**Background**

A regional education authority is tendering for a four-wheel robot car chassis for programming lessons. Schools already own controllers, motor drivers and batteries. They need a ready-built chassis to carry these, including boards of several makes. The cars run indoors on dry, level classroom floors and are stored in class sets.

**Goals**

- Turn on the spot with 0.25 kg of boards and cells on top, at a tyre friction of 0.6.
- Reach at least 0.6 m/s at 6 V, unladen.
- Hold 5 kg on top while standing still.
- Offer a flat mounting area of 130 x 100 mm, clear of fastener heads, where boards fix with M3 screws and no drilling.
- Take M3-fixed sensors at both ends, with two cable openings at least 10 mm across at each end.
- Let a school technician replace a wheel or a drive motor with hand tools.

**Constraints**

- 2,000 cars a year, at no more than EUR 45 each without electronics.
- Each car fits a storage tray 250 x 210 x 70 mm inside.
- Mass up to 650 g, so that fifteen cars stay under 10 kg.
- At least 6 mm of clearance under the body, for cables and floor joints.
- The schools' driver gives 6 V on two channels of 3 A each. Each channel has two sockets for keyed two-pole plugs at 2.5 mm pitch. The chassis leads must reach 50 mm above the mounting surface.
- Gears and motor terminals are covered in use, and no edge is sharp to the touch.
- Battery, driver, switch and fuse are supplied by the schools.

**Design reasoning**

**What turning on the spot costs**

The hardest demand is the pivot. With no steering linkage, the car turns by running its two sides in opposite directions, and every tyre scrubs sideways. A steered front axle would avoid the scrub but can't turn on the spot. Driving only two of four plain wheels asks more of each motor. Turning about the driven axle of a car about as long as it is wide would ask 0.6 x 162/82 = 1.2 times the wheel load from each driven tyre, which can grip with only 0.6. The car would slew about its free axle instead, with the driven tyres spinning against 0.6 x 162/182 = 0.53 of the wheel load. With four driven wheels this falls to 0.42, so all four are driven.

I budget 570 g for the car. With 0.25 kg on top, each wheel carries 0.82 x 9.81 / 4 = 2.0 N. With a wheelbase of 162 mm and a track of 164 mm, the part of the scrub that the motor must overcome is 0.6 x 81/115 = 0.42 of that load. On average, an overhung wheel loads its plain shaft bearings with 3.4 times its own force, which adds about 0.2 x 3.4 x 2.7/30 = 0.06. On a 30 mm radius this makes 2.0 x 0.48 x 0.03 = 0.029 N m a wheel.

**Four small gearmotors**

The TT gearmotor is a cheap bought unit with a 130-size motor, a plastic gearbox and its own output bearings. In the 1:48 ratio it turns at 240 rpm at 6 V and stalls at 0.078 N m. I estimate its lasting torque at 0.03 N m, too close to the pivot's 0.029 to show that it fits, so that torque must be measured before release. With the wheels free, 240 rpm gives 3.14 x 0.06 x 240/60 = 0.75 m/s. A 1:120 ratio would give torque to spare but only 0.30 m/s.

Each motor draws 1.5 A stalled, so two on one channel draw 3 A, exactly what the driver gives.

**Wheel size and wheelbase**

The thin torque margin sets the wheels. Ready-made 65 mm wheels would save two moulds, but they raise the pivot torque to about 0.031 N m. The tray would allow a 190 mm wheelbase with 60 mm wheels, and that also asks 0.031 N m. I keep 60 mm wheels and 162 mm, which leaves room for two gearmotors end to end on each side, with 54 mm between them for the leads.

Across the car, a 132 mm body, 3 mm gaps and 26 mm tyres make 190 mm.

**A closed box instead of two plates**

Two flat plates on spacers would be the cheapest frame, but they leave motors and wiring open and need separate motor brackets. A moulded tub would cover everything, but a tool of that size is hard to recover over 2,000 cars. I choose a box of six laser-cut panels in 5052-H32 aluminium: deck, floor, two side walls and two end panels. The side walls carry the gearmotors directly. The two walls are alike, as are the two end panels, so six panels need only four drawings and no dedicated dies.

The mass limit and the countersunk screws settle the sheet at 1.5 mm. The panels weigh about 325 g; in 2 mm they would weigh 433 g and take the car to about 680 g. In 1 mm sheet, the 1.0 mm deep countersinks would end in a knife edge.

**Ends that stay behind the tyres**

The box is 208 mm long and the tyres span 222 mm, so the wheels meet a wall first. At the height of the floor panel, though, the tyre reaches only 101 mm from the middle. A square end at 104 mm would stand ahead of it and catch on things. The end panels therefore slope back at 38 degrees to the horizontal above and below a 21.5 mm upright face. Upright, sloping and level faces all have M3 holes for sensors. Two 12 mm openings in each upright face pass the cables.

**Fitting folded panels together**

The walls fold into channels, with inward flanges that hold steel clinch nuts. The end panels slip over these flanges with 0.3 mm a side, of which 0.18 mm is left after powder coating. The slant of each wall's nose continues through its bends as a 3 mm high ramp, which opens an end panel that is folded slightly shut.

Cap screws hold the top. Below, their 3 mm heads would leave only 4.7 mm over the floor, so the underside has countersunk screws that stand 0.35 mm proud. These also centre the floor and end panels on the walls, so there are no tabs or dowels.

**Five kilograms at rest**

The deck spans 106 mm between the wall flanges. With 49 N along its middle line, the weakest section, through the slots 7 mm off centre, sees 24.5 x 46 = 1,127 N mm on 74 mm of remaining metal, or about 40 MPa. The alloy yields at 130 MPa or more.

Each wheel then carries 5.57 x 9.81 / 4 = 13.7 N, 18.9 mm outside the gearbox's outer bearing, with 15.8 mm between bearings. The outer bearing takes 13.7 x (1 + 18.9/15.8) = 30 N, or 2 MPa on a 5.4 x 2.8 mm bore. Where its flats reach full depth, 16.5 mm from the wheel's middle, the acetal shaft has a section modulus of 10.4 mm³ and sees 13.7 x 16.5 / 10.4 = 22 MPa.

**Wheels worth two moulds**

Eight thousand wheels a year justify one mould for an ABS rim and one for a thermoplastic rubber tyre. The tyre is hollow: filling it would add about 15 g a wheel and push the pivot torque to 0.031 N m. It is stretched over the rim's lips without glue. The rim presses onto the shaft's flats and bottoms on the shaft end. That stop matters, because the motor screw heads pass only 1.2 mm from the rim's lip.

**Leads that reach any board**

The inner ends of the output shafts turn inside the box, so all eight leads are tied down at the middle of the floor. From there about 97 mm of each lead runs through a loop to a plug that stands 6 mm below the deck's top, under its opening. Pulled up, it reaches 15 + 97 - 52 = 60 mm above the deck. Red is pin 1 of every plug, and the right-hand motors are wired the other way round, so all wheels roll together.

**Assembly and repair**

Each wall gets its clinch nuts and two gearmotors on the bench. The floor joins the walls, the end panels slide on, then come wheels, leads and deck. The inner shaft end is backed while a wheel is pushed on.

To change a motor, the technician pulls the wheel, removes four deck screws, cuts the harness tie and undoes two long screws, holding their nuts from above. The motor comes out inward, then toward the middle of the car and up.

**Check against the brief**

- Pivot with 0.25 kg: to be tested. With a centred load it needs 0.029 N m a wheel on average, against an estimated 0.03; boards set toward one end ask more of the motors there.
- Speed: met. From 0.75 m/s with the wheels free, bearing drag of 1.4 x 0.06 x 0.03 = 0.0025 N m a wheel takes about 3%, which leaves 0.73 m/s against the 0.6 asked.
- 5 kg at rest: to be tested. With the load centred, deck, bearings and shafts are strong enough by calculation. Centred over a corner of the 130 x 100 mm area, it puts 49 x (65/81 + 50/82)/2 = 35 N on one wheel, whose shaft then sees 22 x 35/13.7 = 56 MPa, close to acetal's yield of about 65 MPa, and the notch where the flats run out takes it past that locally. The gearmotor needs a stronger output shaft, or the buyer must say whether the load may be kept central; both are open. The corner case also needs a test, as do the flattening of the hollow tyres and creep under a load left for weeks.
- Mounting area: met, 148.5 x 110 mm between screw heads for 130 x 100 mm. The M3 slots are laid out to spare the drilling; the schools' own boards are to be tried on them.
- Sensors and cable openings: met at both ends, with openings of 12 mm before coating, for at least 10 mm.
- Hand-tool repair: to be tested. Both jobs start with pulling a wheel, and the removal force is estimated at 40 to 150 N. A motor also needs one new tie, and a spare with its leads and plug fitted.
- Tray: met, 222 x 190 x 60 mm in 250 x 210 x 70 mm.
- Mass: met, about 570 g of 650 g.
- Clearance: met with the car unladen, 7.35 mm under the lowest screw heads. With boards on, the tyres may flatten by 1.35 mm before the 6 mm is lost, which is to be measured.
- Driver and plugs: met for the plugs in number and pitch, with four keyed two-pole JST XH at 2.5 mm; the buyer must confirm the sockets' make. The current is to be tested, since two stalled motors draw a channel's full 3 A and motors vary.
- Lead reach: met, about 60 mm against 50 mm.
- Covered drive, no sharp edges: met for the drive, with the gears in their cases and the terminals inside the box. The edges aren't shown to be safe: the panels are coated, but their drawings must call for deburring, and the deck opening has no grommet in the model yet and needs one.
- Price: not costed. Parts, moulds and assembly must be priced against the EUR 45 before release. Bought gearmotors, repeated panels and sheet work without dedicated dies serve it.

The 5 kg is not a driving load. A pivot with more than about 1.5 kg can stall the motors, so the driver should cut out on a stall. The schools' drivers may not do so, and a motor held at 1.5 A can overheat and burn. Before release each motor therefore needs a resettable fuse. This need is missed: the model that follows doesn't have the fuse, because its rating is still to be worked out. With 0.25 A running free and 1.5 A stalled, a motor draws about 0.25 + 1.25 x 0.029/0.078 = 0.71 A in the pivot. Such a fuse is sure to trip only at about twice the current that it holds, here 1.4 A. That is barely under the stall current, which the fuse's own resistance and a low battery reduce further. A trial must find a fuse that carries the pivot yet trips on a stall, or show that the motors need another guard. There is no suspension, so on an uneven floor one wheel can lose grip.

design.py (build123d, millimetres) builds the pieces and their assembly, and ends with product, the parts list, where each made piece names the folder of its shop programs. Its other words: bodies: what moves as one, the first standing still; joins: how the copies of a body hold; joints: a tree, each at 0 in the pose drawn; couples: gears, screws, belts and cables; rolls: how it runs on the floor; cables: drawn only; order: each copy with the way it comes from, and how far; show: about six seconds of the product at work; along: threaded on before the wire is fixed; in_place: wound, tied or threaded where it sits; carries: the load of its use; yearly: how many are made in a year; spec: the ratings, loads, sizes and flows of such a product; drives: what moves each axis; tools: tool points with their payload. Part 1 of 2:

FILE: design.py
"""C400 four-wheel robot car chassis: a box of six aluminium panels on four TT gearmotors."""

from math import acos, cos, pi, radians, sin, tan

from build123d import *


# Overall
LENGTH, WIDTH, WHEEL_D = 222, 190, 60
TYRE_W = 26
PLAY, LEAD_IN = 0.1, 0.4
AXLE_X, AXLE_Z, WHEEL_Y = (LENGTH - WHEEL_D) / 2, WHEEL_D / 2, (WIDTH - TYRE_W) / 2

# Box, centred on the axles
BOX_L, BOX_W, BOX_H = 208, 132, 44
SHEET, BEND_R, SEAM = 1.5, 1.5, 0.5
DECK_Z, FLOOR_Z = AXLE_Z + BOX_H / 2, AXLE_Z - BOX_H / 2
DECK_L, CORNER_R = 148.5, 1
M3, M3_CLEAR = 3, 3.4
SCREW_HOLE_D = 3.8  # under the panel screws' heads: room for the coat and the bends' scatter
DECK_SCREW_X, END_SCREW_X, SCREW_Y = 61.5, 82.5, 58
PANEL_SCREW_L, CAP_HEAD, KEY_AF, KEY_DEPTH, SCREW_TIP = 6, (5.5, 3, 0.3), 2.5, 1.6, 0.35
SUNK_SCREW_L, SUNK_HEAD, SUNK_CROSS_DEPTH = 6, (5.5, 1.65), 1.2  # eight ISO 7046 screws underneath keep the belly smooth
SUNK_HOLE_D, SINK_D = 3.6, 5.6  # their 90 degree seats, two thirds of the sheet deep, centre floor and end panels on the walls
SUNK_PROUD = SUNK_HEAD[1] - (SINK_D - M3) / 2
MOTOR_SCREW_L, PAN_HEAD, CROSS = 25, (5.6, 2.4, 1.3), (2.8, 0.7, 1.4)  # behind the wheels
NUT_AF, NUT_H, NUT_COLLAR_DS, NUT_COLLAR_H = 5.5, 2.4, (5.2, 4.4), 1.6  # lock nuts, since the gearbox bears only a light clamp
CLINCH_HOLE_D, CLINCH_SHANK, CLINCH_D, CLINCH_H = 4.2, 0.9, 6.3, 1.5  # captive threads in the walls' flanges

# Deck
SLOT_W = M3_CLEAR  # for M3 screws and standoffs: 3.28 when coated, over the 3.2 of ISO 273
CROSS_SLOTS = [(-49, -34, 46.5), (-4, -41.5, 46.5), (42.5, 7.5, 27), (65, 4.5, 46.5), (65, -46.5, -4.5)]  # x, from y, to y
LONG_SLOTS = [  # y, from x, to x
    (33.5, -40.5, -7.5), (33.5, 7, 56), (20.5, -22.5, -8.5), (14.5, -22.5, -7.5),
    (0, -22.5, -11.5), (0, 28, 39.5), (-7, -35, -10.5), (-7, 34.5, 54.5),
    (-12.5, -29, -12), (-12.5, 28, 45), (-26.5, -22.5, -7.5), (-32.5, -22.5, -7.5),
]
OPENING_X, OPENING_L, OPENING_W, OPENING_CUT, OPENING_R = 12.5, 19.5, 33, 4.5, 2

# Floor
FLOOR_GRIDS = [(18, 40), (110, 55)]  # two sets of four mounting holes

# End panel; its lower half repeats the upper one
FACE_H, BEVEL = 21.5, 38
END_FIT = 0.3  # over each wall flange: two coats of powder and 0.18 of sliding play, which the screws take up
END_H = BOX_H + 2 * END_FIT
BEVEL_RISE = (END_H - FACE_H) / 2
BEVEL_RUN = BEVEL_RISE / tan(radians(BEVEL))
END_DEPTH = (BOX_L - DECK_L) / 2 - SEAM
END_HOLE_DEPTH = BOX_L / 2 - END_SCREW_X
FLANGE_HOLES, FLANGE_PITCH = 5, 17.5
BEVEL_HOLES, BEVEL_PITCH, BEVEL_HOLE_D = 9, 14.6, 3.6
PORT_D, PORTS = 12, (25.5, -20.5)
CLUSTER_Y, CLUSTER_D, CLUSTER_R, CLUSTER_HOLE_D, CLUSTER_HOLES = 44, 7, 6.7, M3_CLEAR, 4

# Side wall
WALL_H = BOX_H - 2 * SHEET
WEB_H = WALL_H - 2 * (BEND_R + SHEET)
FLANGE_L, FLANGE_W = 175, 13  # inward flanges
NOSE_GAP, TIP_R = 0.7, 0.8  # between the wall's ends and the end panels, and at their corners
# The nose's slant runs on through each bend as a ramp, which opens an end panel that is bent a little shut
RAMP_X = BOX_L / 2 - (WEB_H - FACE_H) / 2 / tan(radians(BEVEL)) - (SHEET + NOSE_GAP) / sin(radians(BEVEL))
SIDE_HOLE_PITCH, SIDE_HOLE_DS = 24.5, (6, 4, 8)
LUG_HOLE_D = 6
SHAFT_HOLE_D, PIP_HOLE_D, FIX_HOLE_D = 8, 4.5, 3.6  # behind the wheel

# TT gearmotor, 1:48, bought as one unit. Its z is the output axis, toward the wheel, and its x runs to the can
CASE_L, CASE_H, CASE_T, CASE_WALL, NOSE_R = 37, 22.4, 18.6, 1.2, 5
CASE_END = CASE_L - CASE_H / 2
NECK_END, NECK_T = 37.5, 17
TAB, TAB_T, TAB_HOLE_D = 5, 2.6, 2.8
FIX_X, FIX_PITCH, FIX_D, FIX_BOSS_D = 20.3, 17.6, 3.2, 5
PIP_X, PIP_D, PIP_H = 11.2, 4, 1.8
LUG_X, LUG_L, LUG_W, LUG_TOP = 33.5, 3, 4, 12
CASE_SCREW_AT, CASE_SCREW_D, CASE_SCREW_L, CASE_HEAD_D, CASE_HEAD_H, CASE_BOSS_D = 7.5, 2, 12, 3.4, 1.3, 4.4
SHAFT_D, SHAFT_AF, SHAFT_SPAN, FLAT_L, COLLAR_D = 5.4, 3.7, 36.6, 8.8, 6.2
FLAT_R, JOURNAL_L, JOURNAL_BOSS_D = 0.8, 2.8, 7  # the flats' run-out, and the bearing boss in each half
MODULE, PRESSURE_ANGLE, SHIFT, BACKLASH = 0.5, 20, 0.3, 0.1
MESHES = [(8, 24), (11, 22), (9, 24), (10, 30)]  # pinion and wheel, from the motor to the output
PIN_D, PIN_SEAT, PIN_HEAD_D, PIN_HEAD_H, HUB_D = 2, 0.8, 3.2, 0.6, 4
PIN_X = MODULE * sum(MESHES[3]) / 2
STUB_X = PIN_X + MODULE * sum(MESHES[2]) / 2
ROOM = CASE_T / 2 - CASE_WALL
SECOND_Z, OUTPUT_Z, THIRD_Z = (-4.2, -2.9), (-6.2, -4.4), (PLAY - ROOM, -6.4)  # the faces of each wheel
CROWN_R, CROWN_Z, CROWN_T, CROWN_TIP_Z, CROWN_TOOTH = (5.6, 6.8), 2.9, 1.2, 1.8, (0.8, 0.2)
PINION_X, PINION_L = 15, 4.5
CAN_X, CAN_L, CAN_D, CAN_T, CAN_WALL, CAN_NOSE_D, CAN_NOSE_L = 26.1, 20, 20, 15, 0.6, 6, 1.6  # 130-size motor
DENT, DENT_PITCH, CRIMP, DENT_DEPTH = (6, 1.6), 6.4, (2, 2.4), 0.3  # magnet stops and crimps in the can's flats
CAP_X, CAP_L, CAP_WALL, CAP_BOSS_D, CAP_BOSS_L = CAN_X + CAN_L, 5, 1.2, 10, 2
MOTOR_END = CAP_X + CAP_L + CAP_BOSS_L
MAGNET_X, MAGNET_L, MAGNET_BORE, MAGNET_W = 30, 12, 13.4, 11
ROTOR_SHAFT_D, CORE_L, CORE_D, POLES, POLE_W, SHOE_T, POLE_GAP, COIL_W, COIL_R = 2, 9, 12.6, 3, 2, 1, 1.6, 5, (2, 4.6)
COMMUTATOR_D, COMMUTATOR_L = 4, 4.5
TAG_X, TAG_Y, TAG_W, TAG_T, TAG_TOP = 48, 5.6, 2, 0.3, 11
STRAP_X, STRAP_W, STRAP_T, STRAP_R = 29.5, 7, 0.7, 3
CAPACITOR_D, CAPACITOR_T, CAPACITOR_Z, CAPACITOR_LEAD_D = 4.5, 2, -13, 0.5
MOTOR_Y = BOX_W / 2 - SHEET - CASE_T / 2

# Leads about 200 long, ties and JST XH plugs
LEAD_D, LEAD_BEND, LEAD_PITCH, LANE = 1.4, 5, 2.5, 1.5
LEAD_Y = TAG_Y + (TAG_T + LEAD_D) / 2
TIE_X, TIE_W, TIE_T, TIE_HEAD = 43.5, 2.5, 0.9, (4.5, 3.5, 4.5)
MOUNT_W, MOUNT_H, MOUNT_PAD, MOUNT_BRIDGE, MOUNT_ROOF = 13, 4, 1.6, 6, 1.1  # all eight leads are tied down in the middle of the floor
BUNDLE_H = LANE + LEAD_D
BUNDLE_Z = FLOOR_Z + SHEET + MOUNT_H + BUNDLE_H / 2
GATHER_X, GATHER_Y = 16, 18  # where the rear pairs run together behind the mount, and where they pass the cans' ends
LOOP_X, LOOP_R = 40, 7  # the service loop, which lets the plugs out 60 above the deck
PLUG_L, PLUG_W, PLUG_H, PLUG_RIB, PLUG_CELL = 7.8, 7.3, 4.2, (0.8, 1.5), 1.8
PLUG_X, PLUG_PITCH, PLUG_DEPTH = 10, 6.5, 6  # the plugs stand in a row on their leads, a fingertip under the deck's opening

# Rim. Its z is the axle, outward from the middle of the tyre
RIM_D, RIM_W, LIP_R, LIP_T = 49, 24.8, 22.3, 1.3
LEDGE_Z, BARREL_R, RIM_WALL, DRAFT, STEP_DRAFT = 10.3, 20, 1.6, 1, 0.1
SEAT_R, SEAT_Z = 23.5, 8.7  # the tyre's bead seats
SPOKES, SPOKE_W, SPOKE_TAPER, WINDOW_R, WINDOW_DRAFT = 5, 7, 7, 5.5, 8
SPOKE_BACK, SPOKE_TOP, SPOKE_DROP, SPOKE_END = 8.6, 11.7, 0.3, 21.2
DISH_R, DISH_Z, DISH_SLOPE, DOME_R, DOME_TOP, BLEND = 8, 9, 0.8, 4.3, 10.4, 0.5
STUD_R, STUD_DS, STUD_H = 5.9, (1.5, 1.1), 0.9
HUB_END, RIM_HUB_D, HUB_CORE_DS = -15.2, 8.6, (3.2, 2.8)  # raised hub at the back
RIB_T, RIB_Z = 1.3, (4, 6.8)  # a rib behind each spoke: its edge at the hub and at the barrel
POCKET_RS, POCKET_DEPTH = (10, 19.5), 1.3  # the spokes are cored out on both sides of their ribs
SOCKET_PLAY, SOCKET_DRAFT = 0.05, 0.5  # the socket, this much free at its floor, fits the TT shaft: 5.4, with 3.7 flats for the torque
CRUSH, CRUSH_D, CRUSH_PITCH, CRUSH_RAMP = 0.2, 0.5, 2, 2  # six slim crush ribs, this much tight across the shaft, take up the mould's scatter: on and off by hand
SOCKET_FLOOR = MOTOR_Y + SHAFT_SPAN / 2 - WHEEL_Y

# Tyre
PITCHES, TREAD_H, CROWN_DROP, CROWN_HALF = 25, 0.8, 0.6, 10
BULGE_R, SHOULDER_R, SHOULDER_Z = 25.5, 28, 12.7
BLOCK_L, CHEVRON, CHEVRON_SWEEP, SHOULDER_BLOCK, BLOCK_DRAFT = 4.7, (0.4, 5.3), 3.6, (7.1, 12.1), 8
CENTRE_RIB_W, CENTRE_RIB_DROP = 1.2, 0.1
BEAD_LEAD = 0.5  # leads the beads over the rim's lip
TYRE_WALL, LINING_Z, BEAD_STRETCH, LIP_STRETCH = 1.8, 10.2, 0.8, 0.1  # a hollow carcass, moulded under size to grip the rim's seats and lips

# The wheels: name, end, side, and how far each is turned
WHEELS = [("front left", 1, 1, 0), ("front right", 1, -1, 2), ("rear right", -1, -1, 16), ("rear left", -1, 1, 0)]

ON_BASE = (Align.CENTER, Align.CENTER, Align.MIN)


def polar(r, angle):
    return r * cos(angle), r * sin(angle)


def box_outline(inset):
    """The box seen from the side, about its middle, inset from the end panels' outer skin."""
    x, z = BOX_L / 2 - inset, END_H / 2 - inset
    top = BOX_L / 2 - BEVEL_RUN - inset * tan(radians(BEVEL / 2))
    face = FACE_H / 2 - inset * tan(radians((90 - BEVEL) / 2))
    return [(x, -face), (x, face), (top, z), (-top, z), (-x, face), (-x, -face), (-top, -z), (top, -z)]


def two_flats(d, across):
    """A round with two flats: motor can, gearbox neck, output shaft's socket."""
    with BuildSketch() as section:
        Circle(d / 2)
        Rectangle(d + 1, across, mode=Mode.INTERSECT)
    return section.sketch


def spur(teeth, shift, turn=0):
    """A spur gear's outline, with a tooth on +x until it is turned by that many degrees."""
    pitch, alpha = MODULE * teeth / 2, radians(PRESSURE_ANGLE)
    base, root, tip = pitch * cos(alpha), pitch - MODULE * (1.25 - shift), pitch + MODULE * (1 + shift)
    thickness = MODULE * (pi / 2 + 2 * shift * tan(alpha)) - BACKLASH / 2

    def half(r):
        roll = acos(min(base / r, 1))
        return thickness / (2 * pitch) + tan(alpha) - alpha - tan(roll) + roll

    flank = [root, (root + tip) / 2, tip]
    with BuildSketch() as outline:
        with BuildLine():
            for k in range(teeth):
                at = radians(turn) + 2 * pi * k / teeth
                rising, falling = [polar(r, at - half(r)) for r in flank], [polar(r, at + half(r)) for r in flank[::-1]]
                ThreePointArc(*rising)
                Line(rising[-1], falling[0])
                ThreePointArc(*falling)
                Line(falling[-1], polar(root, at + 2 * pi / teeth - half(root)))
        make_face()
    return outline.sketch


def level(z, sketch):
    return Plane.XY.offset(z) * sketch


def station(x, sketch):
    return Plane.YZ.offset(x) * sketch


# Panels

def make_deck():
    with BuildPart() as deck:
        with BuildSketch():
            RectangleRounded(DECK_L, BOX_W, CORNER_R)
        extrude(amount=SHEET)
        with BuildSketch():
            for x, start, end in CROSS_SLOTS:
                with Locations((x, (start + end) / 2)):
                    SlotOverall(end - start, SLOT_W, rotation=90)
            for y, start, end in LONG_SLOTS:
                with Locations(((start + end) / 2, y)):
                    SlotOverall(end - start, SLOT_W)
        extrude(amount=SHEET, mode=Mode.SUBTRACT)
        with BuildSketch() as opening:
            with Locations((OPENING_X, 0)):
                Rectangle(OPENING_L, OPENING_W)
            chamfer(opening.vertices(), OPENING_CUT)
            fillet(opening.vertices(), OPENING_R)
        extrude(amount=SHEET, mode=Mode.SUBTRACT)
        with GridLocations(2 * DECK_SCREW_X, 2 * SCREW_Y, 2, 2):
            Hole(SCREW_HOLE_D / 2)
    return deck.part


def make_floor():
    with BuildPart() as floor:
        with BuildSketch():
            RectangleRounded(DECK_L, BOX_W, CORNER_R)
        extrude(amount=SHEET)
        with Locations(-Plane.XY):
            with GridLocations(2 * DECK_SCREW_X, 2 * SCREW_Y, 2, 2):
                CounterSinkHole(SUNK_HOLE_D / 2, SINK_D / 2, counter_sink_angle=90)
        for along, across in FLOOR_GRIDS:
            with GridLocations(along, across, 2, 2):
                Hole(M3_CLEAR / 2)
    return floor.part


def make_end_panel():
    """Its upright face lies on z = 0, with x across the car and y up; the flanges run to +z."""
    with BuildPart() as panel:
        with BuildSketch(Plane.YZ) as section:
            Polygon(*[(up, BOX_L / 2 - along) for along, up in box_outline(0)], align=None)
            fillet(section.vertices(), BEND_R + SHEET)
            offset(amount=-SHEET, mode=Mode.SUBTRACT)
            Rectangle(2 * BOX_H, 2 * END_DEPTH, mode=Mode.INTERSECT)
        extrude(amount=BOX_W / 2, both=True)
        fillet(panel.edges().filter_by(Axis.Y).group_by(Axis.Z)[-1], CORNER_R)
        with BuildSketch():
            with Locations(*[(x, 0) for x in PORTS]):
                Circle(PORT_D / 2)
            with GridLocations(2 * CLUSTER_Y, 0, 2, 1):
                Circle(CLUSTER_D / 2)
                with PolarLocations(CLUSTER_R, CLUSTER_HOLES):
                    Circle(CLUSTER_HOLE_D / 2)
        extrude(amount=SHEET, mode=Mode.SUBTRACT)
        for up in (1, -1):
            bevel = Plane((0, up * (FACE_H + BEVEL_RISE) / 2, BEVEL_RUN / 2), (1, 0, 0), (0, up * BEVEL_RUN, -BEVEL_RISE))
            with BuildSketch(bevel):
                with GridLocations(BEVEL_PITCH, 0, BEVEL_HOLES, 1):
                    Circle(BEVEL_HOLE_D / 2)
            extrude(amount=-SHEET, mode=Mode.SUBTRACT)
            with BuildSketch(Plane((0, up * END_H / 2, END_HOLE_DEPTH), (1, 0, 0), (0, up, 0))):
                with GridLocations(FLANGE_PITCH, 0, FLANGE_HOLES, 1):
                    Circle(M3_CLEAR / 2)
            extrude(amount=-SHEET, mode=Mode.SUBTRACT)
            with Locations(Plane((0, up * END_H / 2, END_HOLE_DEPTH), (1, 0, 0), (0, up, 0))):
                with GridLocations(2 * SCREW_Y, 0, 2, 1):
                    if up > 0:
                        Hole(SCREW_HOLE_D / 2, depth=SHEET)
                    else:
                        CounterSinkHole(SUNK_HOLE_D / 2, SINK_D / 2, depth=SHEET, counter_sink_angle=90)
    return panel.part


def wall_web():
    """The flat of the side wall between its bends, with its holes."""
    with BuildSketch() as web:
        Polygon(*box_outline(SHEET + NOSE_GAP), align=None)
        Rectangle(BOX_L, WEB_H, mode=Mode.INTERSECT)
        fillet(web.vertices().group_by(lambda v: abs(v.X))[-1], TIP_R)
        for k, d in enumerate(SIDE_HOLE_DS):
            with Locations(((k - 1) * SIDE_HOLE_PITCH, 0)):
                Circle(d / 2, mode=Mode.SUBTRACT)
        for from_axle, d in ((0, SHAFT_HOLE_D), (PIP_X, PIP_HOLE_D), (LUG_X, LUG_HOLE_D)):
            with GridLocations(2 * (AXLE_X - from_axle), 0, 2, 1):
                Circle(d / 2, mode=Mode.SUBTRACT)
        with GridLocations(2 * (AXLE_X - FIX_X), FIX_PITCH, 2, 2):  # TT gearmotor fixing
            Circle(FIX_HOLE_D / 2, mode=Mode.SUBTRACT)
    return web.sketch


def ramp_cut():
    """What the slant takes off one end of a bend: its square-cut edge winds from the web up to the flange."""
    outer = BEND_R + SHEET
    axis = (FLANGE_L / 2, WEB_H / 2, outer)
    with BuildSketch(Plane(axis, (0, 1, 0), (1, 0, 0))) as quarter:
        Circle(outer + 1)
        Circle(BEND_R / 2, mode=Mode.SUBTRACT)
        Rectangle(2 * outer, 2 * outer, align=Align.MIN, mode=Mode.INTERSECT)
    return Solid.extrude_linear_with_rotation(quarter.sketch.face(), axis, (RAMP_X - FLANGE_L / 2, 0, 0), -90)


def make_side_wall():
    """Its outer face lies on z = 0, with x along the car and y up; the flanges run to +z."""
    outer, ramp = BEND_R + SHEET, ramp_cut()
    with BuildPart() as wall:
        with BuildSketch(Plane.YZ):  # one bend
            with Locations((WEB_H / 2, outer)):
                Circle(outer)
                Circle(BEND_R, mode=Mode.SUBTRACT)
                Rectangle(outer, outer, align=(Align.MIN, Align.MAX), mode=Mode.INTERSECT)
        extrude(amount=RAMP_X)
        add(ramp, mode=Mode.SUBTRACT)
        with Locations((0, WALL_H / 2, outer)):  # its flange
            Box(FLANGE_L / 2, SHEET, FLANGE_W - outer, align=(Align.MIN, Align.MAX, Align.MIN))
        mirror(about=Plane.YZ)
        mirror(about=Plane.XZ)
        extrude(wall_web(), amount=SHEET, dir=(0, 0, 1))
        fillet(wall.edges().filter_by(Axis.Y).group_by(Axis.Z)[-1], CORNER_R)
        with Locations(Plane((0, 0, BOX_W / 2 - SCREW_Y), (1, 0, 0), (0, 1, 0))):
            for x in (DECK_SCREW_X, END_SCREW_X):
                with GridLocations(2 * x, 0, 2, 1):
                    Cylinder(CLINCH_HOLE_D / 2, BOX_H, mode=Mode.SUBTRACT)
    return wall.part


# Wheel

def rim_face():
    """The spoke disc with its sunk centre and five windows, and the hub behind it."""
    cup = DISH_Z - RIM_WALL
    half_window = radians(180 / SPOKES + SPOKE_TAPER)
    apex = (SPOKE_W / 2 + BARREL_R * tan(radians(SPOKE_TAPER))) * cos(radians(SPOKE_TAPER)) / sin(half_window)
    reach, spread = polar(BARREL_R, half_window)
    with BuildSketch() as window:
        Polygon((apex, 0), (apex + reach, -spread), (apex + reach, spread), align=None)
        fillet(window.vertices().sort_by(Axis.X)[0], WINDOW_R)
    skirt = offset(window.sketch, RIM_WALL)
    with BuildPart() as face:
        with BuildSketch(Plane.XZ) as section:
            Polygon(
                (0, HUB_END), (RIM_HUB_D / 2, HUB_END), (RIM_HUB_D / 2 + (cup - HUB_END) * tan(radians(DRAFT)), cup),
                (DISH_R + RIM_WALL - DISH_SLOPE, cup), (DISH_R + RIM_WALL, SPOKE_BACK), (SPOKE_END, SPOKE_BACK),
                (SPOKE_END, LEDGE_Z - SPOKE_DROP), (BARREL_R + BLEND, SPOKE_TOP - SPOKE_DROP), (DISH_R, SPOKE_TOP),
                (DISH_R - DISH_SLOPE, DISH_Z), (DOME_R + STEP_DRAFT, DISH_Z), (DOME_R, DOME_TOP), (0, DOME_TOP), align=None)
            fillet(section.vertices().filter_by(lambda v: 0 < v.X < SPOKE_END and v.Y > HUB_END), BLEND)
        revolve(axis=Axis.Z)
        with BuildSketch(Plane.XY.offset(SPOKE_BACK)):
            with PolarLocations(0, SPOKES, 180 / SPOKES):
                add(window.sketch)
        extrude(amount=RIM_W / 2 - SPOKE_BACK, taper=-WINDOW_DRAFT, mode=Mode.SUBTRACT)
        crest = face.faces().filter_by(GeomType.CONE).sort_by(Axis.Z)[-1]
        fillet(crest.outer_wire().edges().filter_by(lambda e: e.geom_type != GeomType.CIRCLE), BLEND)
        with BuildSketch(Plane.XY.offset(SPOKE_BACK)):
            Circle(POCKET_RS[1])
            Circle(POCKET_RS[0], mode=Mode.SUBTRACT)
            with PolarLocations(0, SPOKES, 180 / SPOKES):
                add(skirt, mode=Mode.SUBTRACT)
            with PolarLocations(BARREL_R / 2, SPOKES):
                Rectangle(BARREL_R, RIB_T + 2 * STEP_DRAFT, mode=Mode.SUBTRACT)
        extrude(amount=POCKET_DEPTH, mode=Mode.SUBTRACT)
        with Locations((0, 0, DISH_Z)):
            with PolarLocations(STUD_R, SPOKES):
                Cone(STUD_DS[0] / 2, STUD_DS[1] / 2, STUD_H, align=ON_BASE)
    return face.part


def rim_rib():
    well, cup = BARREL_R + RIM_WALL, DISH_Z - RIM_WALL / 2
    with BuildPart() as rib:
        with BuildSketch(Plane.XY.offset(SPOKE_BACK)):
            with Locations(((RIM_HUB_D / 2 + BARREL_R) / 2, 0)):
                Rectangle(well - RIM_HUB_D / 2, RIB_T)
        extrude(amount=RIB_Z[0] - SPOKE_BACK, taper=DRAFT)
        with BuildSketch(Plane.XZ):
            Polygon((0, RIB_Z[0]), (well, RIB_Z[1]), (well, SPOKE_BACK), (DISH_R, SPOKE_BACK), (DISH_R, cup), (0, cup), align=None)
        extrude(amount=RIB_T, both=True, mode=Mode.INTERSECT)
    return rib.part


def socket_rib():
    """A crush rib, from the tip of its ramp to the socket's floor."""
    with BuildPart() as rib:
        Cone(CRUSH_D / 2 - CRUSH, CRUSH_D / 2, CRUSH_RAMP, align=ON_BASE)
        with Locations((0, 0, CRUSH_RAMP)):
            Cylinder(CRUSH_D / 2, SOCKET_FLOOR - HUB_END - LEAD_IN - CRUSH_RAMP, align=ON_BASE)
    return rib.part


def make_rim():
    edge, well, flare = RIM_W / 2, BARREL_R + RIM_WALL, (SPOKE_BACK + LEDGE_Z) * tan(radians(DRAFT))
    face, rib, crush_rib = rim_face(), rim_rib(), socket_rib()
    with BuildPart() as rim:
        # Barrel: stepped lips, bead seats and the well between them
        with BuildSketch(Plane.XZ) as barrel:
            lip = [(LIP_R - STEP_DRAFT, LEDGE_Z), (LIP_R, edge), (RIM_D / 2, edge), (RIM_D / 2, edge - LIP_T),
                   (SEAT_R, edge - LIP_T - STEP_DRAFT), (SEAT_R, SEAT_Z + STEP_DRAFT)]
            Polygon((BARREL_R, SPOKE_BACK), (BARREL_R + STEP_DRAFT, LEDGE_Z), *lip, (well, SEAT_Z), (well + flare, -SEAT_Z),
                    *[(r, -z) for r, z in lip[::-1]], (BARREL_R + flare, -LEDGE_Z), align=None)
            fillet(barrel.vertices().filter_by(lambda v: v.X < SEAT_R and abs(v.Y) > SPOKE_BACK), BLEND)
            chamfer(barrel.vertices().filter_by(lambda v: v.X > SEAT_R).group_by(lambda v: abs(v.Y))[-1], LEAD_IN)
        revolve(axis=Axis.Z)
        add(face)
        with PolarLocations(0, SPOKES):
            add(rib)
        # Socket for the shaft, which stops on its floor, and the core behind it
        socket = level(SOCKET_FLOOR, two_flats(SHAFT_D + SOCKET_PLAY, SHAFT_AF + SOCKET_PLAY))
        extrude(socket, amount=HUB_END - SOCKET_FLOOR, taper=-SOCKET_DRAFT, mode=Mode.SUBTRACT)
        chamfer(rim.faces().sort_by(Axis.Z)[0].edges(), LEAD_IN)
        with Locations((0, 0, HUB_END + LEAD_IN)):
            with GridLocations(CRUSH_PITCH, SHAFT_AF - CRUSH + CRUSH_D, 2, 2):
                add(crush_rib)
            with GridLocations(SHAFT_D - CRUSH + CRUSH_D, 0, 2, 1):
                add(crush_rib)
        with Locations((0, 0, SOCKET_FLOOR)):
            Cone(HUB_CORE_DS[0] / 2, HUB_CORE_DS[1] / 2, SPOKE_BACK - SOCKET_FLOOR, align=ON_BASE, mode=Mode.SUBTRACT)
    return rim.part


def tread_pitch():
    """One pitch of the tread: two chevron blocks and two shoulder blocks, with crowned tops."""
    crown, edge, foot = WHEEL_D / 2, RIM_W / 2, WHEEL_D / 2 - TYRE_WALL
    front, back = (BLOCK_L + CHEVRON_SWEEP) / 2, (BLOCK_L - CHEVRON_SWEEP) / 2
    with BuildPart() as blocks:
        with BuildSketch(Plane.YZ.offset(crown)):
            Polygon((front, CHEVRON[0]), (back, CHEVRON[1]), (-front, CHEVRON[1]), (-back, CHEVRON[0]), align=None)
        extrude(amount=BULGE_R - crown, taper=-BLOCK_DRAFT)
        with BuildSketch(Plane.YZ.rotated((0, 0, -90 / PITCHES)).offset(crown)):
            with Locations((0, sum(SHOULDER_BLOCK) / 2)):
                Rectangle(BLOCK_L, SHOULDER_BLOCK[1] - SHOULDER_BLOCK[0])
        extrude(amount=BULGE_R - crown, taper=-BLOCK_DRAFT)
        mirror(about=Plane.XY)
        with BuildSketch(Plane.XZ):
            with BuildLine():
                top = ThreePointArc((crown - CROWN_DROP, -CROWN_HALF), (crown, 0), (crown - CROWN_DROP, CROWN_HALF))
                upper = TangentArc(top @ 1, (SHOULDER_R, edge), tangent=top % 1)
                lower = TangentArc(top @ 0, (SHOULDER_R, -edge), tangent=-(top % 0))
                Polyline(upper @ 1, (BULGE_R, edge), (foot, CROWN_HALF), (foot, -CROWN_HALF), (BULGE_R, -edge), lower @ 1)
            make_face()
        revolve(axis=Axis.Z, mode=Mode.INTERSECT)
    return blocks.part


def make_tyre():
    edge, base = RIM_W / 2, WHEEL_D / 2 - TREAD_H
    bead, mouth, lining = SEAT_R - BEAD_STRETCH, RIM_D / 2 - LIP_STRETCH, base - TYRE_WALL
    heel, blocks = edge - LIP_T - STEP_DRAFT, tread_pitch()
    with BuildPart() as tyre:
        with BuildSketch(Plane.XZ):
            with BuildLine():
                top = ThreePointArc((base - CROWN_DROP, -CROWN_HALF), (base, 0), (base - CROWN_DROP, CROWN_HALF))
                under = ThreePointArc((lining - CROWN_DROP / 2, -SEAT_Z), (lining, 0), (lining - CROWN_DROP / 2, SEAT_Z))
                for way, end in ((1, 1), (-1, 0)):
                    shoulder = TangentArc(top @ end, (2 * BULGE_R - mouth, way * SHOULDER_Z), tangent=way * (top % end))
                    ThreePointArc(shoulder @ 1, (BULGE_R, way * TYRE_W / 2), (mouth, way * SHOULDER_Z))
                    Polyline((mouth, way * SHOULDER_Z), (mouth, way * (edge - LIP_T)), (bead + BEAD_LEAD, way * heel),
                             (bead, way * (heel - BEAD_LEAD)), (bead, way * SEAT_Z))
                    ThreePointArc((bead, way * SEAT_Z), (BULGE_R, way * LINING_Z), under @ end)
            make_face()
            with Locations((base, 0)):  # the rib that joins the chevrons' tips
                Rectangle(2 * (TREAD_H - CENTRE_RIB_DROP), CENTRE_RIB_W)
        revolve(axis=Axis.Z)
        with PolarLocations(0, PITCHES):
            add(blocks)
    return tyre.part


# Gearmotor

def case_half(way):
    """One half of the gearbox: the outer (1), against the wall, or the inner (-1)."""
    fixings = [(FIX_X, y * FIX_PITCH / 2) for y in (1, -1)]
    screws = [(-CASE_SCREW_AT, y * CASE_SCREW_AT) for y in (1, -1)]
    with BuildPart() as half:
        with BuildSketch() as plan:
            with Locations((CASE_END - CASE_L / 2, 0)):
                Rectangle(CASE_L, CASE_H)
            fillet(plan.vertices().group_by(Axis.X)[0], NOSE_R)
        extrude(amount=CASE_T / 2, both=True)
        extrude(station(CASE_END, two_flats(CASE_H, NECK_T)), amount=NECK_END - CASE_END)
        with BuildSketch():
            with Locations((-(CASE_H + TAB) / 2, 0)):
                Rectangle(TAB, TAB)
                Circle(TAB_HOLE_D / 2, mode=Mode.SUBTRACT)
        extrude(amount=TAB_T / 2, both=True)
        with Locations((LUG_X, 0)):
            Box(LUG_L, LUG_W, 2 * LUG_TOP)
        with Locations((PIP_X, 0, CASE_T / 2)):
            Cylinder(PIP_D / 2, PIP_H, align=ON_BASE)
        levels = half.faces().filter_by(Plane.XY).group_by(Axis.Z)
        chamfer([edge for k in (0, -2, -1) for edge in levels[k].edges()], LEAD_IN)
        # Gear room with its screw bosses, and the motor's pocket
        with BuildSketch():
            offset(plan.sketch, -CASE_WALL)
            with Locations(*fixings):
                Circle(FIX_BOSS_D / 2, mode=Mode.SUBTRACT)
            with Locations(*screws):
                Circle(CASE_BOSS_D / 2, mode=Mode.SUBTRACT)
        extrude(amount=ROOM, both=True, mode=Mode.SUBTRACT)
        extrude(station(CAN_X, two_flats(CAN_D, CAN_T)), amount=CAN_L, mode=Mode.SUBTRACT)
        with BuildSketch(Plane.YZ.offset(FIX_X)):
            Circle(CAN_NOSE_D / 2)
        extrude(amount=CAN_X - FIX_X, mode=Mode.SUBTRACT)
        # Plain bearings of the output shaft, pin seats and screw holes
        with Locations((0, 0, way * (CASE_T - JOURNAL_L) / 2)):
            Cylinder(JOURNAL_BOSS_D / 2, JOURNAL_L)
        Hole((SHAFT_D + PLAY) / 2)
        with Locations((PIN_X, 0)):
            Cylinder(PIN_D / 2, 2 * (ROOM + PIN_SEAT), mode=Mode.SUBTRACT)
        with Locations((STUB_X, 0, -ROOM - PIN_SEAT)):
            Cylinder(PIN_D / 2, PIN_SEAT, align=ON_BASE, mode=Mode.SUBTRACT)
        with Locations(*fixings):
            Hole(FIX_D / 2)
        with Locations(*[(x, y, -CASE_T / 2) for x, y in screws]):
            Cylinder(CASE_HEAD_D / 2 + PLAY, CASE_HEAD_H, align=ON_BASE, mode=Mode.SUBTRACT)
            Cylinder(CASE_SCREW_D / 2, CASE_HEAD_H + CASE_SCREW_L + 1, align=ON_BASE, mode=Mode.SUBTRACT)
        split(bisect_by=Plane.XY, keep=Keep.TOP if way > 0 else Keep.BOTTOM)
    return half.part


def make_outer_case():
    return case_half(1)


def make_inner_case():
    return case_half(-1)


def make_case_screw():
    with BuildPart() as screw:
        Cylinder(CASE_HEAD_D / 2, CASE_HEAD_H, align=ON_BASE)
        with Locations((0, 0, -CASE_SCREW_L)):
            Cylinder(CASE_SCREW_D / 2, CASE_SCREW_L, align=ON_BASE)
        with Locations((0, 0, CASE_HEAD_H)):
            for turn in (0, 90):
                Box(CASE_SCREW_D, LEAD_IN, CASE_HEAD_H, rotation=(0, 0, turn), mode=Mode.SUBTRACT)
    return screw.part


def make_output_shaft():
    with BuildPart() as shaft:
        Cylinder(SHAFT_D / 2, SHAFT_SPAN)
        with BuildSketch(Plane.YZ):
            with GridLocations(SHAFT_AF + SHAFT_D, SHAFT_SPAN, 2, 2):
                RectangleRounded(SHAFT_D, 2 * FLAT_L, FLAT_R)
        extrude(amount=SHAFT_D, both=True, mode=Mode.SUBTRACT)
        chamfer([e for e in shaft.edges() if abs(e.center().Z) > SHAFT_SPAN / 2 - 0.01], LEAD_IN / 2)
        Cylinder(COLLAR_D / 2, CASE_T - 2 * (JOURNAL_L + PLAY))
        extrude(level(OUTPUT_Z[0], spur(MESHES[3][1], -SHIFT)), amount=OUTPUT_Z[1] - OUTPUT_Z[0])
    return shaft.part


def make_third_gear():
    teeth = MESHES[3][0]
    with BuildPart() as gear:
        extrude(level(THIRD_Z[0], spur(MESHES[2][1], -SHIFT)), amount=THIRD_Z[1] - THIRD_Z[0])
        extrude(level(THIRD_Z[1], spur(teeth, SHIFT, 180 + 180 / teeth)), amount=SECOND_Z[0] - PLAY - THIRD_Z[1])
        Hole((PIN_D + PLAY) / 2)
    return gear.part


def make_second_gear():
    teeth = MESHES[2][0]
    with BuildPart() as gear:
        extrude(level(SECOND_Z[0], spur(MESHES[1][1], -SHIFT, 180)), amount=SECOND_Z[1] - SECOND_Z[0])
        extrude(level(THIRD_Z[0], spur(teeth, SHIFT, 180 + 180 / teeth)), amount=SECOND_Z[0] - THIRD_Z[0])
        with Locations((0, 0, SECOND_Z[1])):
            CounterBoreHole((PIN_D + PLAY) / 2, PIN_HEAD_D / 2 + PLAY, PIN_HEAD_H + PLAY)
    return gear.part


def make_crown_gear():
    teeth, (root, tip) = MESHES[1][0], CROWN_TOOTH
    with BuildPart(mode=Mode.PRIVATE) as tooth:
        with BuildSketch(Plane.YZ.offset(CROWN_R[0])):
            Polygon((-tip / 2, CROWN_TIP_Z), (tip / 2, CROWN_TIP_Z), (root / 2, CROWN_Z), (-root / 2, CROWN_Z), align=None)
        extrude(amount=CROWN_R[1] - CROWN_R[0] - PLAY)
    with BuildPart() as gear:
        with Locations((0, 0, CROWN_Z)):
            Cylinder(CROWN_R[1], CROWN_T, align=ON_BASE)
            Cylinder(HUB_D / 2, ROOM - PLAY - CROWN_Z, align=ON_BASE)
        with PolarLocations(0, MESHES[0][1]):
            add(tooth.part)
        extrude(level(SECOND_Z[0], spur(teeth, SHIFT, 180 / teeth)), amount=CROWN_Z - SECOND_Z[0])
        Hole((PIN_D + PLAY) / 2)
    return gear.part


def make_gear_pin():
    with BuildPart() as pin:
        Cylinder(PIN_D / 2, 2 * (ROOM + PIN_SEAT))
    return pin.part


def make_stub_pin():
    with BuildPart() as pin:
        with Locations((0, 0, -ROOM - PIN_SEAT)):
            Cylinder(PIN_D / 2, ROOM + PIN_SEAT + SECOND_Z[1], align=ON_BASE)
        with Locations((0, 0, SECOND_Z[1] - PIN_HEAD_H)):
            Cylinder(PIN_HEAD_D / 2, PIN_HEAD_H, align=ON_BASE)
    return pin.part


def make_motor_pinion():
    teeth = MESHES[0][0]
    with BuildPart() as pinion:
        extrude(station(PINION_X, spur(teeth, SHIFT, 90 + 180 / teeth)), amount=PINION_L)
        with Locations(Plane.YZ):
            Hole(ROTOR_SHAFT_D / 2, depth=CAN_X)
    return pinion.part


def make_motor_can():
    with BuildPart() as can:
        extrude(station(CAN_X, two_flats(CAN_D, CAN_T)), amount=CAN_L)
        fillet(can.edges().group_by(Axis.X)[0], CAN_WALL)
        extrude(station(CAN_X + CAN_WALL, two_flats(CAN_D - 2 * CAN_WALL, CAN_T - 2 * CAN_WALL)), amount=CAN_L, mode=Mode.SUBTRACT)
        with BuildSketch(Plane.XY.offset(CAN_T / 2), Plane.XY.offset(-CAN_T / 2)):
            with Locations((MAGNET_X + MAGNET_L / 2, 0)):
                with GridLocations(0, DENT_PITCH, 1, 2):
                    SlotOverall(*DENT)
            with Locations((CAP_X - CRIMP[0] / 2, 0)):
                Rectangle(*CRIMP)
        extrude(amount=DENT_DEPTH, both=True, mode=Mode.SUBTRACT)
        with Locations(Plane.YZ.offset(CAN_X - CAN_NOSE_L)):
            Cylinder(CAN_NOSE_D / 2, CAN_NOSE_L, align=ON_BASE)
            Cylinder(CAN_NOSE_D / 2 - CAN_WALL, CAN_L, align=ON_BASE, mode=Mode.SUBTRACT)
    return can.part


def make_rotor_bush():
    with BuildPart() as bush:
        with BuildSketch(Plane.YZ.offset(CAN_X - CAN_NOSE_L)):
            Circle(CAN_NOSE_D / 2 - CAN_WALL)
            Circle((ROTOR_SHAFT_D + PLAY / 2) / 2, mode=Mode.SUBTRACT)
        extrude(amount=CAN_NOSE_L + CAN_WALL)
    return bush.part


def make_magnet():
    with BuildPart() as magnet:
        with BuildSketch(Plane.YZ.offset(MAGNET_X)):
            Circle(CAN_D / 2 - CAN_WALL)
            Circle(MAGNET_BORE / 2, mode=Mode.SUBTRACT)
            Rectangle(CAN_D, MAGNET_W, align=(Align.MIN, Align.CENTER), mode=Mode.INTERSECT)
        extrude(amount=MAGNET_L)
    return magnet.part


def make_rotor():
    middle, thrust = MAGNET_X + MAGNET_L / 2, CAP_X + CAP_L - CAP_WALL - PLAY
    with BuildPart() as rotor:
        with Locations(Plane.YZ.offset(PINION_X + 1)):
            Cylinder(ROTOR_SHAFT_D / 2, MOTOR_END - PINION_X - 1 - PLAY, align=ON_BASE)
        with Locations(Plane.YZ.offset(CAN_X + CAN_WALL + PLAY)):
            Cylinder(COMMUTATOR_D / 2 - LEAD_IN, thrust - CAN_X - CAN_WALL - PLAY, align=ON_BASE)
        with Locations(Plane.YZ.offset(thrust - COMMUTATOR_L)):
            Cylinder(COMMUTATOR_D / 2, COMMUTATOR_L, align=ON_BASE)
        with BuildSketch(Plane.YZ.offset(middle)):  # laminated core
            Circle(CORE_D / 2)
            Circle(CORE_D / 2 - SHOE_T, mode=Mode.SUBTRACT)
            with PolarLocations(CORE_D / 2, POLES, 180 / POLES):
                Rectangle(3 * SHOE_T, POLE_GAP, mode=Mode.SUBTRACT)
            with PolarLocations(0, POLES):
                Rectangle((CORE_D - SHOE_T) / 2, POLE_W, align=(Align.MIN, Align.CENTER))
        extrude(amount=CORE_L / 2, both=True)
        with BuildSketch(Plane.YZ.offset(middle)):  # windings
            with PolarLocations(sum(COIL_R) / 2, POLES):
                RectangleRounded(COIL_R[1] - COIL_R[0], COIL_W, SHOE_T)
        extrude(amount=(CORE_L + COIL_W - POLE_W) / 2, both=True)
    return rotor.part


def brush_outline():
    """A brush leaf that lies on the commutator, in one strip with its solder tag."""
    knee, touch = CAP_WALL + 1 - CAN_T / 2, COMMUTATOR_D / 2
    with BuildSketch() as strip:
        Polygon((TAG_Y - TAG_T / 2, -TAG_TOP), (TAG_Y + TAG_T / 2, -TAG_TOP), (TAG_Y + TAG_T / 2, knee), (touch + TAG_T, -touch),
                (touch + TAG_T, touch), (touch, touch), (touch, -touch - PLAY), (TAG_Y - TAG_T / 2, knee - PLAY), align=None)
    return strip.sketch


def make_plus_brush():
    with BuildPart() as brush:
        extrude(station(TAG_X, brush_outline()), amount=TAG_W / 2, both=True)
    return brush.part


def make_minus_brush():
    with BuildPart() as brush:
        mirror(make_plus_brush(), Plane.XZ)
    return brush.part


def make_end_cap():
    with BuildPart() as cap:
        extrude(station(CAP_X, two_flats(CAN_D, CAN_T)), amount=CAP_L)
        fillet(cap.edges().group_by(Axis.X)[-1], CAP_WALL)
        extrude(station(CAP_X, two_flats(CAN_D - 2 * CAP_WALL, CAN_T - 2 * CAP_WALL)), amount=CAP_L - CAP_WALL, mode=Mode.SUBTRACT)
        with Locations(Plane.YZ.offset(CAP_X + CAP_L)):
            Cylinder(CAP_BOSS_D / 2, CAP_BOSS_L, align=ON_BASE)
            Hole((ROTOR_SHAFT_D + PLAY / 2) / 2, depth=CAP_L)
        add([make_plus_brush(), make_minus_brush()], mode=Mode.SUBTRACT)
    return cap.part


def make_strap():
    length = MOTOR_END - STRAP_X
    with BuildPart() as strap:
        with BuildSketch(Plane.XZ):
            with Locations((STRAP_X, 0)):
                RectangleRounded(2 * (length + STRAP_T), NECK_T + 2 * STRAP_T, STRAP_R + STRAP_T)
                RectangleRounded(2 * length, NECK_T, STRAP_R, mode=Mode.SUBTRACT)
                Rectangle(2 * length, 2 * NECK_T, align=(Align.MIN, Align.CENTER), mode=Mode.INTERSECT)
        extrude(amount=STRAP_W / 2, both=True)
        with Locations((LUG_X, 0)):
            Box(LUG_L, LUG_W, 2 * LUG_TOP, mode=Mode.SUBTRACT)
    return strap.part


def make_capacitor():
    with BuildPart() as capacitor:
        with Locations((TAG_X, 0, CAPACITOR_Z)):
            Cylinder(CAPACITOR_D / 2, CAPACITOR_T)
        fillet(capacitor.edges().filter_by(GeomType.CIRCLE), CAPACITOR_T / 3)
        with BuildLine(Plane.YZ.offset(TAG_X)) as legs:
            FilletPolyline((-TAG_Y, -TAG_TOP), (-TAG_Y, CAPACITOR_Z), (TAG_Y, CAPACITOR_Z), (TAG_Y, -TAG_TOP), radius=1)
        with BuildSketch(Plane((TAG_X, -TAG_Y, -TAG_TOP))):
            Circle(CAPACITOR_LEAD_D / 2)
        sweep(path=legs.line)
    return capacitor.part


# Wiring and fasteners

def make_cable_tie():
    """Round the can, pressing both leads onto its inner flat, in the gearmotor's coordinates."""
    half = [(STRAP_W / 2, -NECK_T / 2 - STRAP_T), (LEAD_Y - LEAD_D / 2, -CAN_T / 2 - LEAD_D), (LEAD_Y + LEAD_D / 2, -CAN_T / 2 - LEAD_D), (CAN_D / 2, 0)]
    with BuildPart() as tie:
        with BuildSketch(mode=Mode.PRIVATE) as bundle:
            add(two_flats(CAN_D, CAN_T))
            Polygon(*[(-y, z) for y, z in half[::-1]], *half, align=None)
        with BuildSketch(Plane.YZ.offset(TIE_X)):
            offset(bundle.sketch, TIE_T)
            add(bundle.sketch, mode=Mode.SUBTRACT)
        extrude(amount=TIE_W / 2, both=True)
        with Locations((TIE_X, CAN_D / 2 + TIE_HEAD[1] / 2, 0)):
            Box(*TIE_HEAD)
    return tie.part


def make_tie_mount():
    """Self-adhesive, on z = 0; the tie runs along y under its bridge."""
    with BuildPart() as mount:
        with BuildSketch():
            RectangleRounded(MOUNT_W, MOUNT_W, CORNER_R)
        extrude(amount=MOUNT_PAD)
        Box(MOUNT_BRIDGE, MOUNT_BRIDGE, MOUNT_H, align=ON_BASE)
        with Locations((0, 0, MOUNT_PAD)):
            Box(TIE_W + 2 * PLAY, MOUNT_W, MOUNT_H - MOUNT_ROOF - MOUNT_PAD, align=ON_BASE, mode=Mode.SUBTRACT)
    return mount.part


def make_harness_tie():
    """Round the mount's bridge and the eight leads on it, in the mount's coordinates."""
    with BuildPart() as tie:
        with BuildSketch(Plane.YZ):
            with Locations((0, MOUNT_H + (BUNDLE_H - MOUNT_ROOF) / 2)):
                RectangleRounded(MOUNT_BRIDGE + 2 * TIE_T, BUNDLE_H + MOUNT_ROOF + 2 * TIE_T, TIE_T)
                Rectangle(MOUNT_BRIDGE, BUNDLE_H + MOUNT_ROOF, mode=Mode.SUBTRACT)
        extrude(amount=TIE_W / 2, both=True)
        with Locations((0, 0, MOUNT_H + BUNDLE_H + TIE_HEAD[1] / 2)):
            Box(*TIE_HEAD, rotation=(90, 0, 0))
    return tie.part


def make_plug():
    """JST XHP-2, lying on z = 0 with its key ribs up; the leads enter from -x."""
    with BuildPart() as plug:
        Box(PLUG_L, PLUG_W, PLUG_H, align=ON_BASE)
        with Locations((0, 0, PLUG_H)):
            with GridLocations(0, LEAD_PITCH + PLUG_RIB[0], 1, 2):
                Box(PLUG_L, *PLUG_RIB, align=ON_BASE)
        with Locations((0, 0, PLUG_H / 2)):
            with GridLocations(0, LEAD_PITCH, 1, 2):
                with Locations((-PLUG_L / 2, 0)):
                    Box(PLUG_L, PLUG_CELL, PLUG_CELL, mode=Mode.SUBTRACT)
                with Locations((PLUG_L / 2, 0)):
                    Box(PLUG_L / 2, PLUG_CELL / 2, PLUG_CELL / 2, mode=Mode.SUBTRACT)
    return plug.part


def screw_blank(length, head_d, head_h, head_edge):
    with BuildPart() as blank:
        Cylinder(head_d / 2, head_h, align=ON_BASE)
        fillet(blank.edges().sort_by(Axis.Z)[-1], head_edge)
        with Locations((0, 0, -length)):
            Cylinder(M3 / 2, length, align=ON_BASE)
        chamfer(blank.edges().sort_by(Axis.Z)[0], SCREW_TIP)
    return blank.part


def make_panel_screw():
    """ISO 4762 M3, with a hexagon socket."""
    with BuildPart() as cap_screw:
        add(screw_blank(PANEL_SCREW_L, *CAP_HEAD))
        with BuildSketch(cap_screw.faces().sort_by(Axis.Z)[-1]):
            RegularPolygon(KEY_AF / 2, 6, major_radius=False)
        extrude(amount=-KEY_DEPTH, mode=Mode.SUBTRACT)
    return cap_screw.part


def make_motor_screw():
    """ISO 7045 M3, with a cross recess."""
    with BuildPart() as pan_screw:
        add(screw_blank(MOTOR_SCREW_L, *PAN_HEAD))
        with BuildSketch(pan_screw.faces().sort_by(Axis.Z)[-1]):
            for turn in (0, 90):
                Rectangle(*CROSS[:2], rotation=turn)
        extrude(amount=-CROSS[2], mode=Mode.SUBTRACT)
    return pan_screw.part


def make_countersunk_screw():
    """ISO 7046 M3, with a cross recess; the top of its head lies on z = 0."""
    (head_d, head_h), r = SUNK_HEAD, M3 / 2
    with BuildPart() as sunk_screw:
        with BuildSketch(Plane.XZ):
            Polygon((0, -SUNK_SCREW_L), (r, -SUNK_SCREW_L), (r, -head_h), (head_d / 2, head_d / 2 - r - head_h), (head_d / 2, 0), (0, 0), align=None)
        revolve(axis=Axis.Z)
        chamfer(sunk_screw.faces().sort_by(Axis.Z)[0].edges(), SCREW_TIP)
        with BuildSketch():
            for turn in (0, 90):
                Rectangle(*CROSS[:2], rotation=turn)
        extrude(amount=-SUNK_CROSS_DEPTH, mode=Mode.SUBTRACT)
    return sunk_screw.part


def make_motor_nut():
    """ISO 10511 M3, with a nylon insert."""
    with BuildPart() as nut:
        with BuildSketch():
            RegularPolygon(NUT_AF / 2, 6, major_radius=False)
        extrude(amount=NUT_H)
        with BuildSketch(Plane.XZ):
            Polygon((M3 / 2, 0), (NUT_AF / 2, 0), (NUT_AF / 2 + NUT_H / 2 / tan(radians(30)), NUT_H / 2), (NUT_AF / 2, NUT_H), (M3 / 2, NUT_H), align=None)
        revolve(axis=Axis.Z, mode=Mode.INTERSECT)
        with Locations((0, 0, NUT_H)):
            Cone(NUT_COLLAR_DS[0] / 2, NUT_COLLAR_DS[1] / 2, NUT_COLLAR_H, align=ON_BASE)
        Hole(M3 / 2)
    return nut.part


def make_clinch_nut():
    """Self-clinching nut M3."""
    with BuildPart() as nut:
        Cylinder(CLINCH_D / 2, CLINCH_H, align=ON_BASE)
        Cylinder(CLINCH_HOLE_D / 2, 2 * CLINCH_SHANK)
        Hole(M3 / 2)
    return nut.part


# Places

def motor_place(end, side):
    return Plane((end * AXLE_X, side * MOTOR_Y, AXLE_Z), (-end, 0, 0), (0, side, 0)).location


STEPS = [-wheel / pinion for pinion, wheel in MESHES[::-1]]  # turns of each gear for one of the gear that it drives
MOTORS = [motor_place(end, side) for _, end, side, _ in WHEELS]
TURNS = [turn for *_, turn in WHEELS]
OUTPUTS = [m * Rot(Z=t) for m, t in zip(MOTORS, TURNS)]
THIRDS = [m * Pos(PIN_X) * Rot(Z=t * STEPS[0]) for m, t in zip(MOTORS, TURNS)]
SECONDS = [m * Pos(STUB_X) * Rot(Z=t * STEPS[0] * STEPS[1]) for m, t in zip(MOTORS, TURNS)]
CROWNS = [m * Pos(PIN_X) * Rot(Z=t * STEPS[0] * STEPS[1] * STEPS[2]) for m, t in zip(MOTORS, TURNS)]
ROTORS = [m * Rot(X=t * STEPS[0] * STEPS[1] * STEPS[2] * STEPS[3]) for m, t in zip(MOTORS, TURNS)]
HUBS = [place * Pos(Z=WHEEL_Y - MOTOR_Y) for place in OUTPUTS]
FIXINGS = [m * Pos(FIX_X, y * FIX_PITCH / 2) for m in MOTORS for y in (1, -1)]
MOUNT = Location((0, 0, FLOOR_Z + SHEET))
LANES = [side * (1 + end / 2) for _, end, side, _ in WHEELS]  # each motor's place across the bundle: the front pairs lie outside
PLUGS = [Plane((PLUG_X, lane * PLUG_PITCH, DECK_Z - PLUG_DEPTH), (0, 0, 1), (0, end, 0)).location * Pos(-PLUG_L / 2, 0, -(PLUG_H + PLUG_RIB[1]) / 2)
         for lane, (_, end, _, _) in zip(LANES, WHEELS)]
FLANGE_SEATS = [Location((end * x, side * SCREW_Y, AXLE_Z + up * WALL_H / 2), (90 - 90 * up, 0, 0))
                for up in (1, -1) for x in (DECK_SCREW_X, END_SCREW_X) for _, end, side, _ in WHEELS]
SKINS = [seat * Pos(Z=SHEET + END_FIT * (abs(seat.position.X) > DECK_L / 2)) for seat in FLANGE_SEATS]
PANEL_SCREWS = [skin for skin in SKINS if skin.position.Z > AXLE_Z]
SUNK_SCREWS = [skin * Pos(Z=SUNK_PROUD) for skin in SKINS if skin.position.Z < AXLE_Z]

def lead(k, pole):
    """One lead of motor k, red (1) or black (-1): from its tag, under the can's tie and the floor's, through the service loop to its plug.
    The right motors take red on the other tag, so that red positive drives every wheel the same way."""
    _, end, side, _ = WHEELS[k]
    flat, turn_x = -(CAN_T + LEAD_D) / 2, TIE_X - TIE_W
    on_motor = [((TAG_X, flat), (-1, 0)), ((turn_x, flat), (-1, 0)),
                ((turn_x - LEAD_BEND, flat - LEAD_BEND), (0, -1)), ((turn_x, flat - 2 * LEAD_BEND), (1, 0))]
    points = [((MOTORS[k] * Pos(x, pole * side * LEAD_Y, z)).position, (-end * dx, side * dz, 0)) for (x, z), (dx, dz) in on_motor]
    layer = pole * end * LANE / 2
    y, z, back = LANES[k] * LANE, BUNDLE_Z + layer, -MOUNT_W / 2
    if end > 0:
        points += [((back, y + 2 * side * LOOP_R, z), (-1, 0, 0)), ((back - LOOP_R, y + side * LOOP_R, z), (0, -side, 0))]
    else:
        points += [((-GATHER_X - LOOP_R - LEAD_BEND, side * GATHER_Y, z + LEAD_BEND + 3 * layer), (0, -2 * side, -1)), ((-GATHER_X, y, z), (1, 0, 0))]
    mouth, cell = [(PLUGS[k] * Pos(x, -pole * LEAD_PITCH / 2, PLUG_H / 2)).position for x in (-PLUG_L / 2, 0)]
    top = BUNDLE_Z + 2 * LOOP_R - layer
    points += [((back, y, z), (1, 0, 0)), ((LOOP_X, y, z), (1, 0, 0)), ((LOOP_X + LOOP_R - layer, y, BUNDLE_Z + LOOP_R), (0, 0, 1)),
               ((LOOP_X, y, top), (-1, 0, 0)), ((cell.X + mouth.Z - top, cell.Y, top), (-1, 0, 0)), (mouth, (0, 0, 1)), (cell, (0, 0, 1))]
    return {"d": LEAD_D, "finish": "red plastic" if pole > 0 else "black plastic", "through": [["frame", list(at), list(way)] for at, way in points]}


if __name__ == "__main__":
    side_wall, end_panel, rim, tyre = make_side_wall(), make_end_panel(), make_rim(), make_tyre()
    outer_case, inner_case, case_screw, strap = make_outer_case(), make_inner_case(), make_case_screw(), make_strap()
    output_shaft, third_gear, second_gear, crown_gear = make_output_shaft(), make_third_gear(), make_second_gear(), make_crown_gear()
    gear_pin, stub_pin, motor_pinion, rotor = make_gear_pin(), make_stub_pin(), make_motor_pinion(), make_rotor()
    motor_can, rotor_bush, magnet, end_cap = make_motor_can(), make_rotor_bush(), make_magnet(), make_end_cap()
    plus_brush, minus_brush, capacitor = make_plus_brush(), make_minus_brush(), make_capacitor()
    cable_tie, plug, countersunk_screw = make_cable_tie(), make_plug(), make_countersunk_screw()
    panel_screw, clinch_nut, motor_screw, motor_nut = make_panel_screw(), make_clinch_nut(), make_motor_screw(), make_motor_nut()
    assembly = Compound(children=[
        Location((0, 0, FLOOR_Z)) * make_floor(),  # Floor-1
        Location((0, 0, DECK_Z - SHEET)) * make_deck(),  # Deck-1
        *[Plane((0, side * BOX_W / 2, AXLE_Z), (side, 0, 0), (0, -side, 0)).location * side_wall for side in (1, -1)],  # Side wall
        *[Plane((end * BOX_L / 2, 0, AXLE_Z), (0, -end, 0), (-end, 0, 0)).location * end_panel for end in (1, -1)],  # End panel
        *[place * panel_screw for place in PANEL_SCREWS],  # Panel screw
        *[place * countersunk_screw for place in SUNK_SCREWS],  # Countersunk screw
        *[seat * Location((0, 0, -SHEET), (180, 0, 0)) * clinch_nut for seat in FLANGE_SEATS],  # Clinch nut
        *[place * rim for place in HUBS],  # Rim
        *[place * tyre for place in HUBS],  # Tyre
        *[place * outer_case for place in MOTORS],  # Outer case
        *[place * inner_case for place in MOTORS],  # Inner case
        *[m * Location((-CASE_SCREW_AT, y * CASE_SCREW_AT, CASE_HEAD_H - CASE_T / 2), (180, 0, 0)) * case_screw for m in MOTORS for y in (1, -1)],  # Case screw
        *[place * output_shaft for place in OUTPUTS],  # Output shaft
        *[place * third_gear for place in THIRDS],  # Third gear
        *[place * second_gear for place in SECONDS],  # Second gear
        *[place * crown_gear for place in CROWNS],  # Crown gear
        *[m * Pos(PIN_X) * gear_pin for m in MOTORS],  # Gear pin
        *[m * Pos(STUB_X) * stub_pin for m in MOTORS],  # Stub pin
        *[place * motor_pinion for place in ROTORS],  # Motor pinion
        *[place * rotor for place in ROTORS],  # Rotor
        *[place * motor_can for place in MOTORS],  # Motor can
        *[place * rotor_bush for place in MOTORS],  # Rotor bush
        *[m * Rot(X=turn) * magnet for m in MOTORS for turn in (0, 180)],  # Magnet
        *[place * end_cap for place in MOTORS],  # End cap
        *[place * plus_brush for place in MOTORS],  # Plus brush
        *[place * minus_brush for place in MOTORS],  # Minus brush
        *[place * capacitor for place in MOTORS],  # Capacitor
        *[place * strap for place in MOTORS],  # Strap
        *[place * Pos(Z=CASE_T / 2 + SHEET) * motor_screw for place in FIXINGS],  # Motor screw
        *[place * Location((0, 0, -CASE_T / 2), (180, 0, 0)) * motor_nut for place in FIXINGS],  # Motor nut
        *[place * cable_tie for place in MOTORS],  # Cable tie
        MOUNT * make_tie_mount(),  # Tie mount-1
        MOUNT * make_harness_tie(),  # Harness tie-1
        *[place * plug for place in PLUGS],  # Plug
    ])


GEARMOTOR = "TT gearmotor 3-6 V 1.5 A, 130 motor with 1:48 gearbox, 240 rpm"
GEARMOTOR_PARTS = {  # copies in one unit, material, finish, grams each: 30.6 g a unit
    "Outer case": (1, "ABS", "#eee31e plastic", 3.4), "Inner case": (1, "ABS", "#eee31e plastic", 3.3),
    "Case screw": (2, "steel", "zinc steel", 0.3), "Strap": (1, "PVC", "clear", 0.4),
    "Output shaft": (1, "acetal (POM)", "white plastic", 1.5), "Third gear": (1, "acetal (POM)", "white plastic", 0.3),
    "Second gear": (1, "acetal (POM)", "white plastic", 0.2), "Crown gear": (1, "acetal (POM)", "white plastic", 0.5),
    "Motor pinion": (1, "acetal (POM)", "white plastic", 0.1), "Gear pin": (1, "steel", "steel", 0.4),
    "Stub pin": (1, "steel", "steel", 0.2), "Motor can": (1, "steel", "zinc steel", 6),
    "Rotor": (1, "copper", "copper", 7.6),
    "Rotor bush": (1, "sintered bronze", "bronze", 0.2),
    "Magnet": (2, "ferrite", "dark grey paint", 2.2), "End cap": (1, "PA6", "white plastic", 1.1),
    "Plus brush": (1, "phosphor bronze", "brass", 0.07), "Minus brush": (1, "phosphor bronze", "brass", 0.07),
    "Capacitor": (1, "ceramic", "#c8873c plastic", 0.2),
}
TIE = {"bought": "cable tie 2.5 x 100", "material": "PA6", "finish": "white plastic", "grams": 0.2, "flexible": True}
BLACK = {"material": "aluminium 5052-H32", "finish": "#2a2a2c paint"}
UNITS = [(k + 1, name, end, side) for k, (name, end, side, _) in enumerate(WHEELS)]
TRAIN = [("third gear", "Third gear", THIRDS), ("second gear", "Second gear", SECONDS), ("crown gear", "Crown gear", CROWNS)]


def copies(piece, first, last):
    return [f"{piece}-{n}" for n in range(first, last + 1)]


def gearmotor(n):
    return [copy for piece, (count, *_) in GEARMOTOR_PARTS.items() for copy in copies(piece, (n - 1) * count + 1, n * count)]


def clinch_nuts(side, up):
    return [f"Clinch nut-{k + 1}" for k, place in enumerate(FLANGE_SEATS) if place.position.Y * side > 0 and (place.position.Z - AXLE_Z) * up > 0]
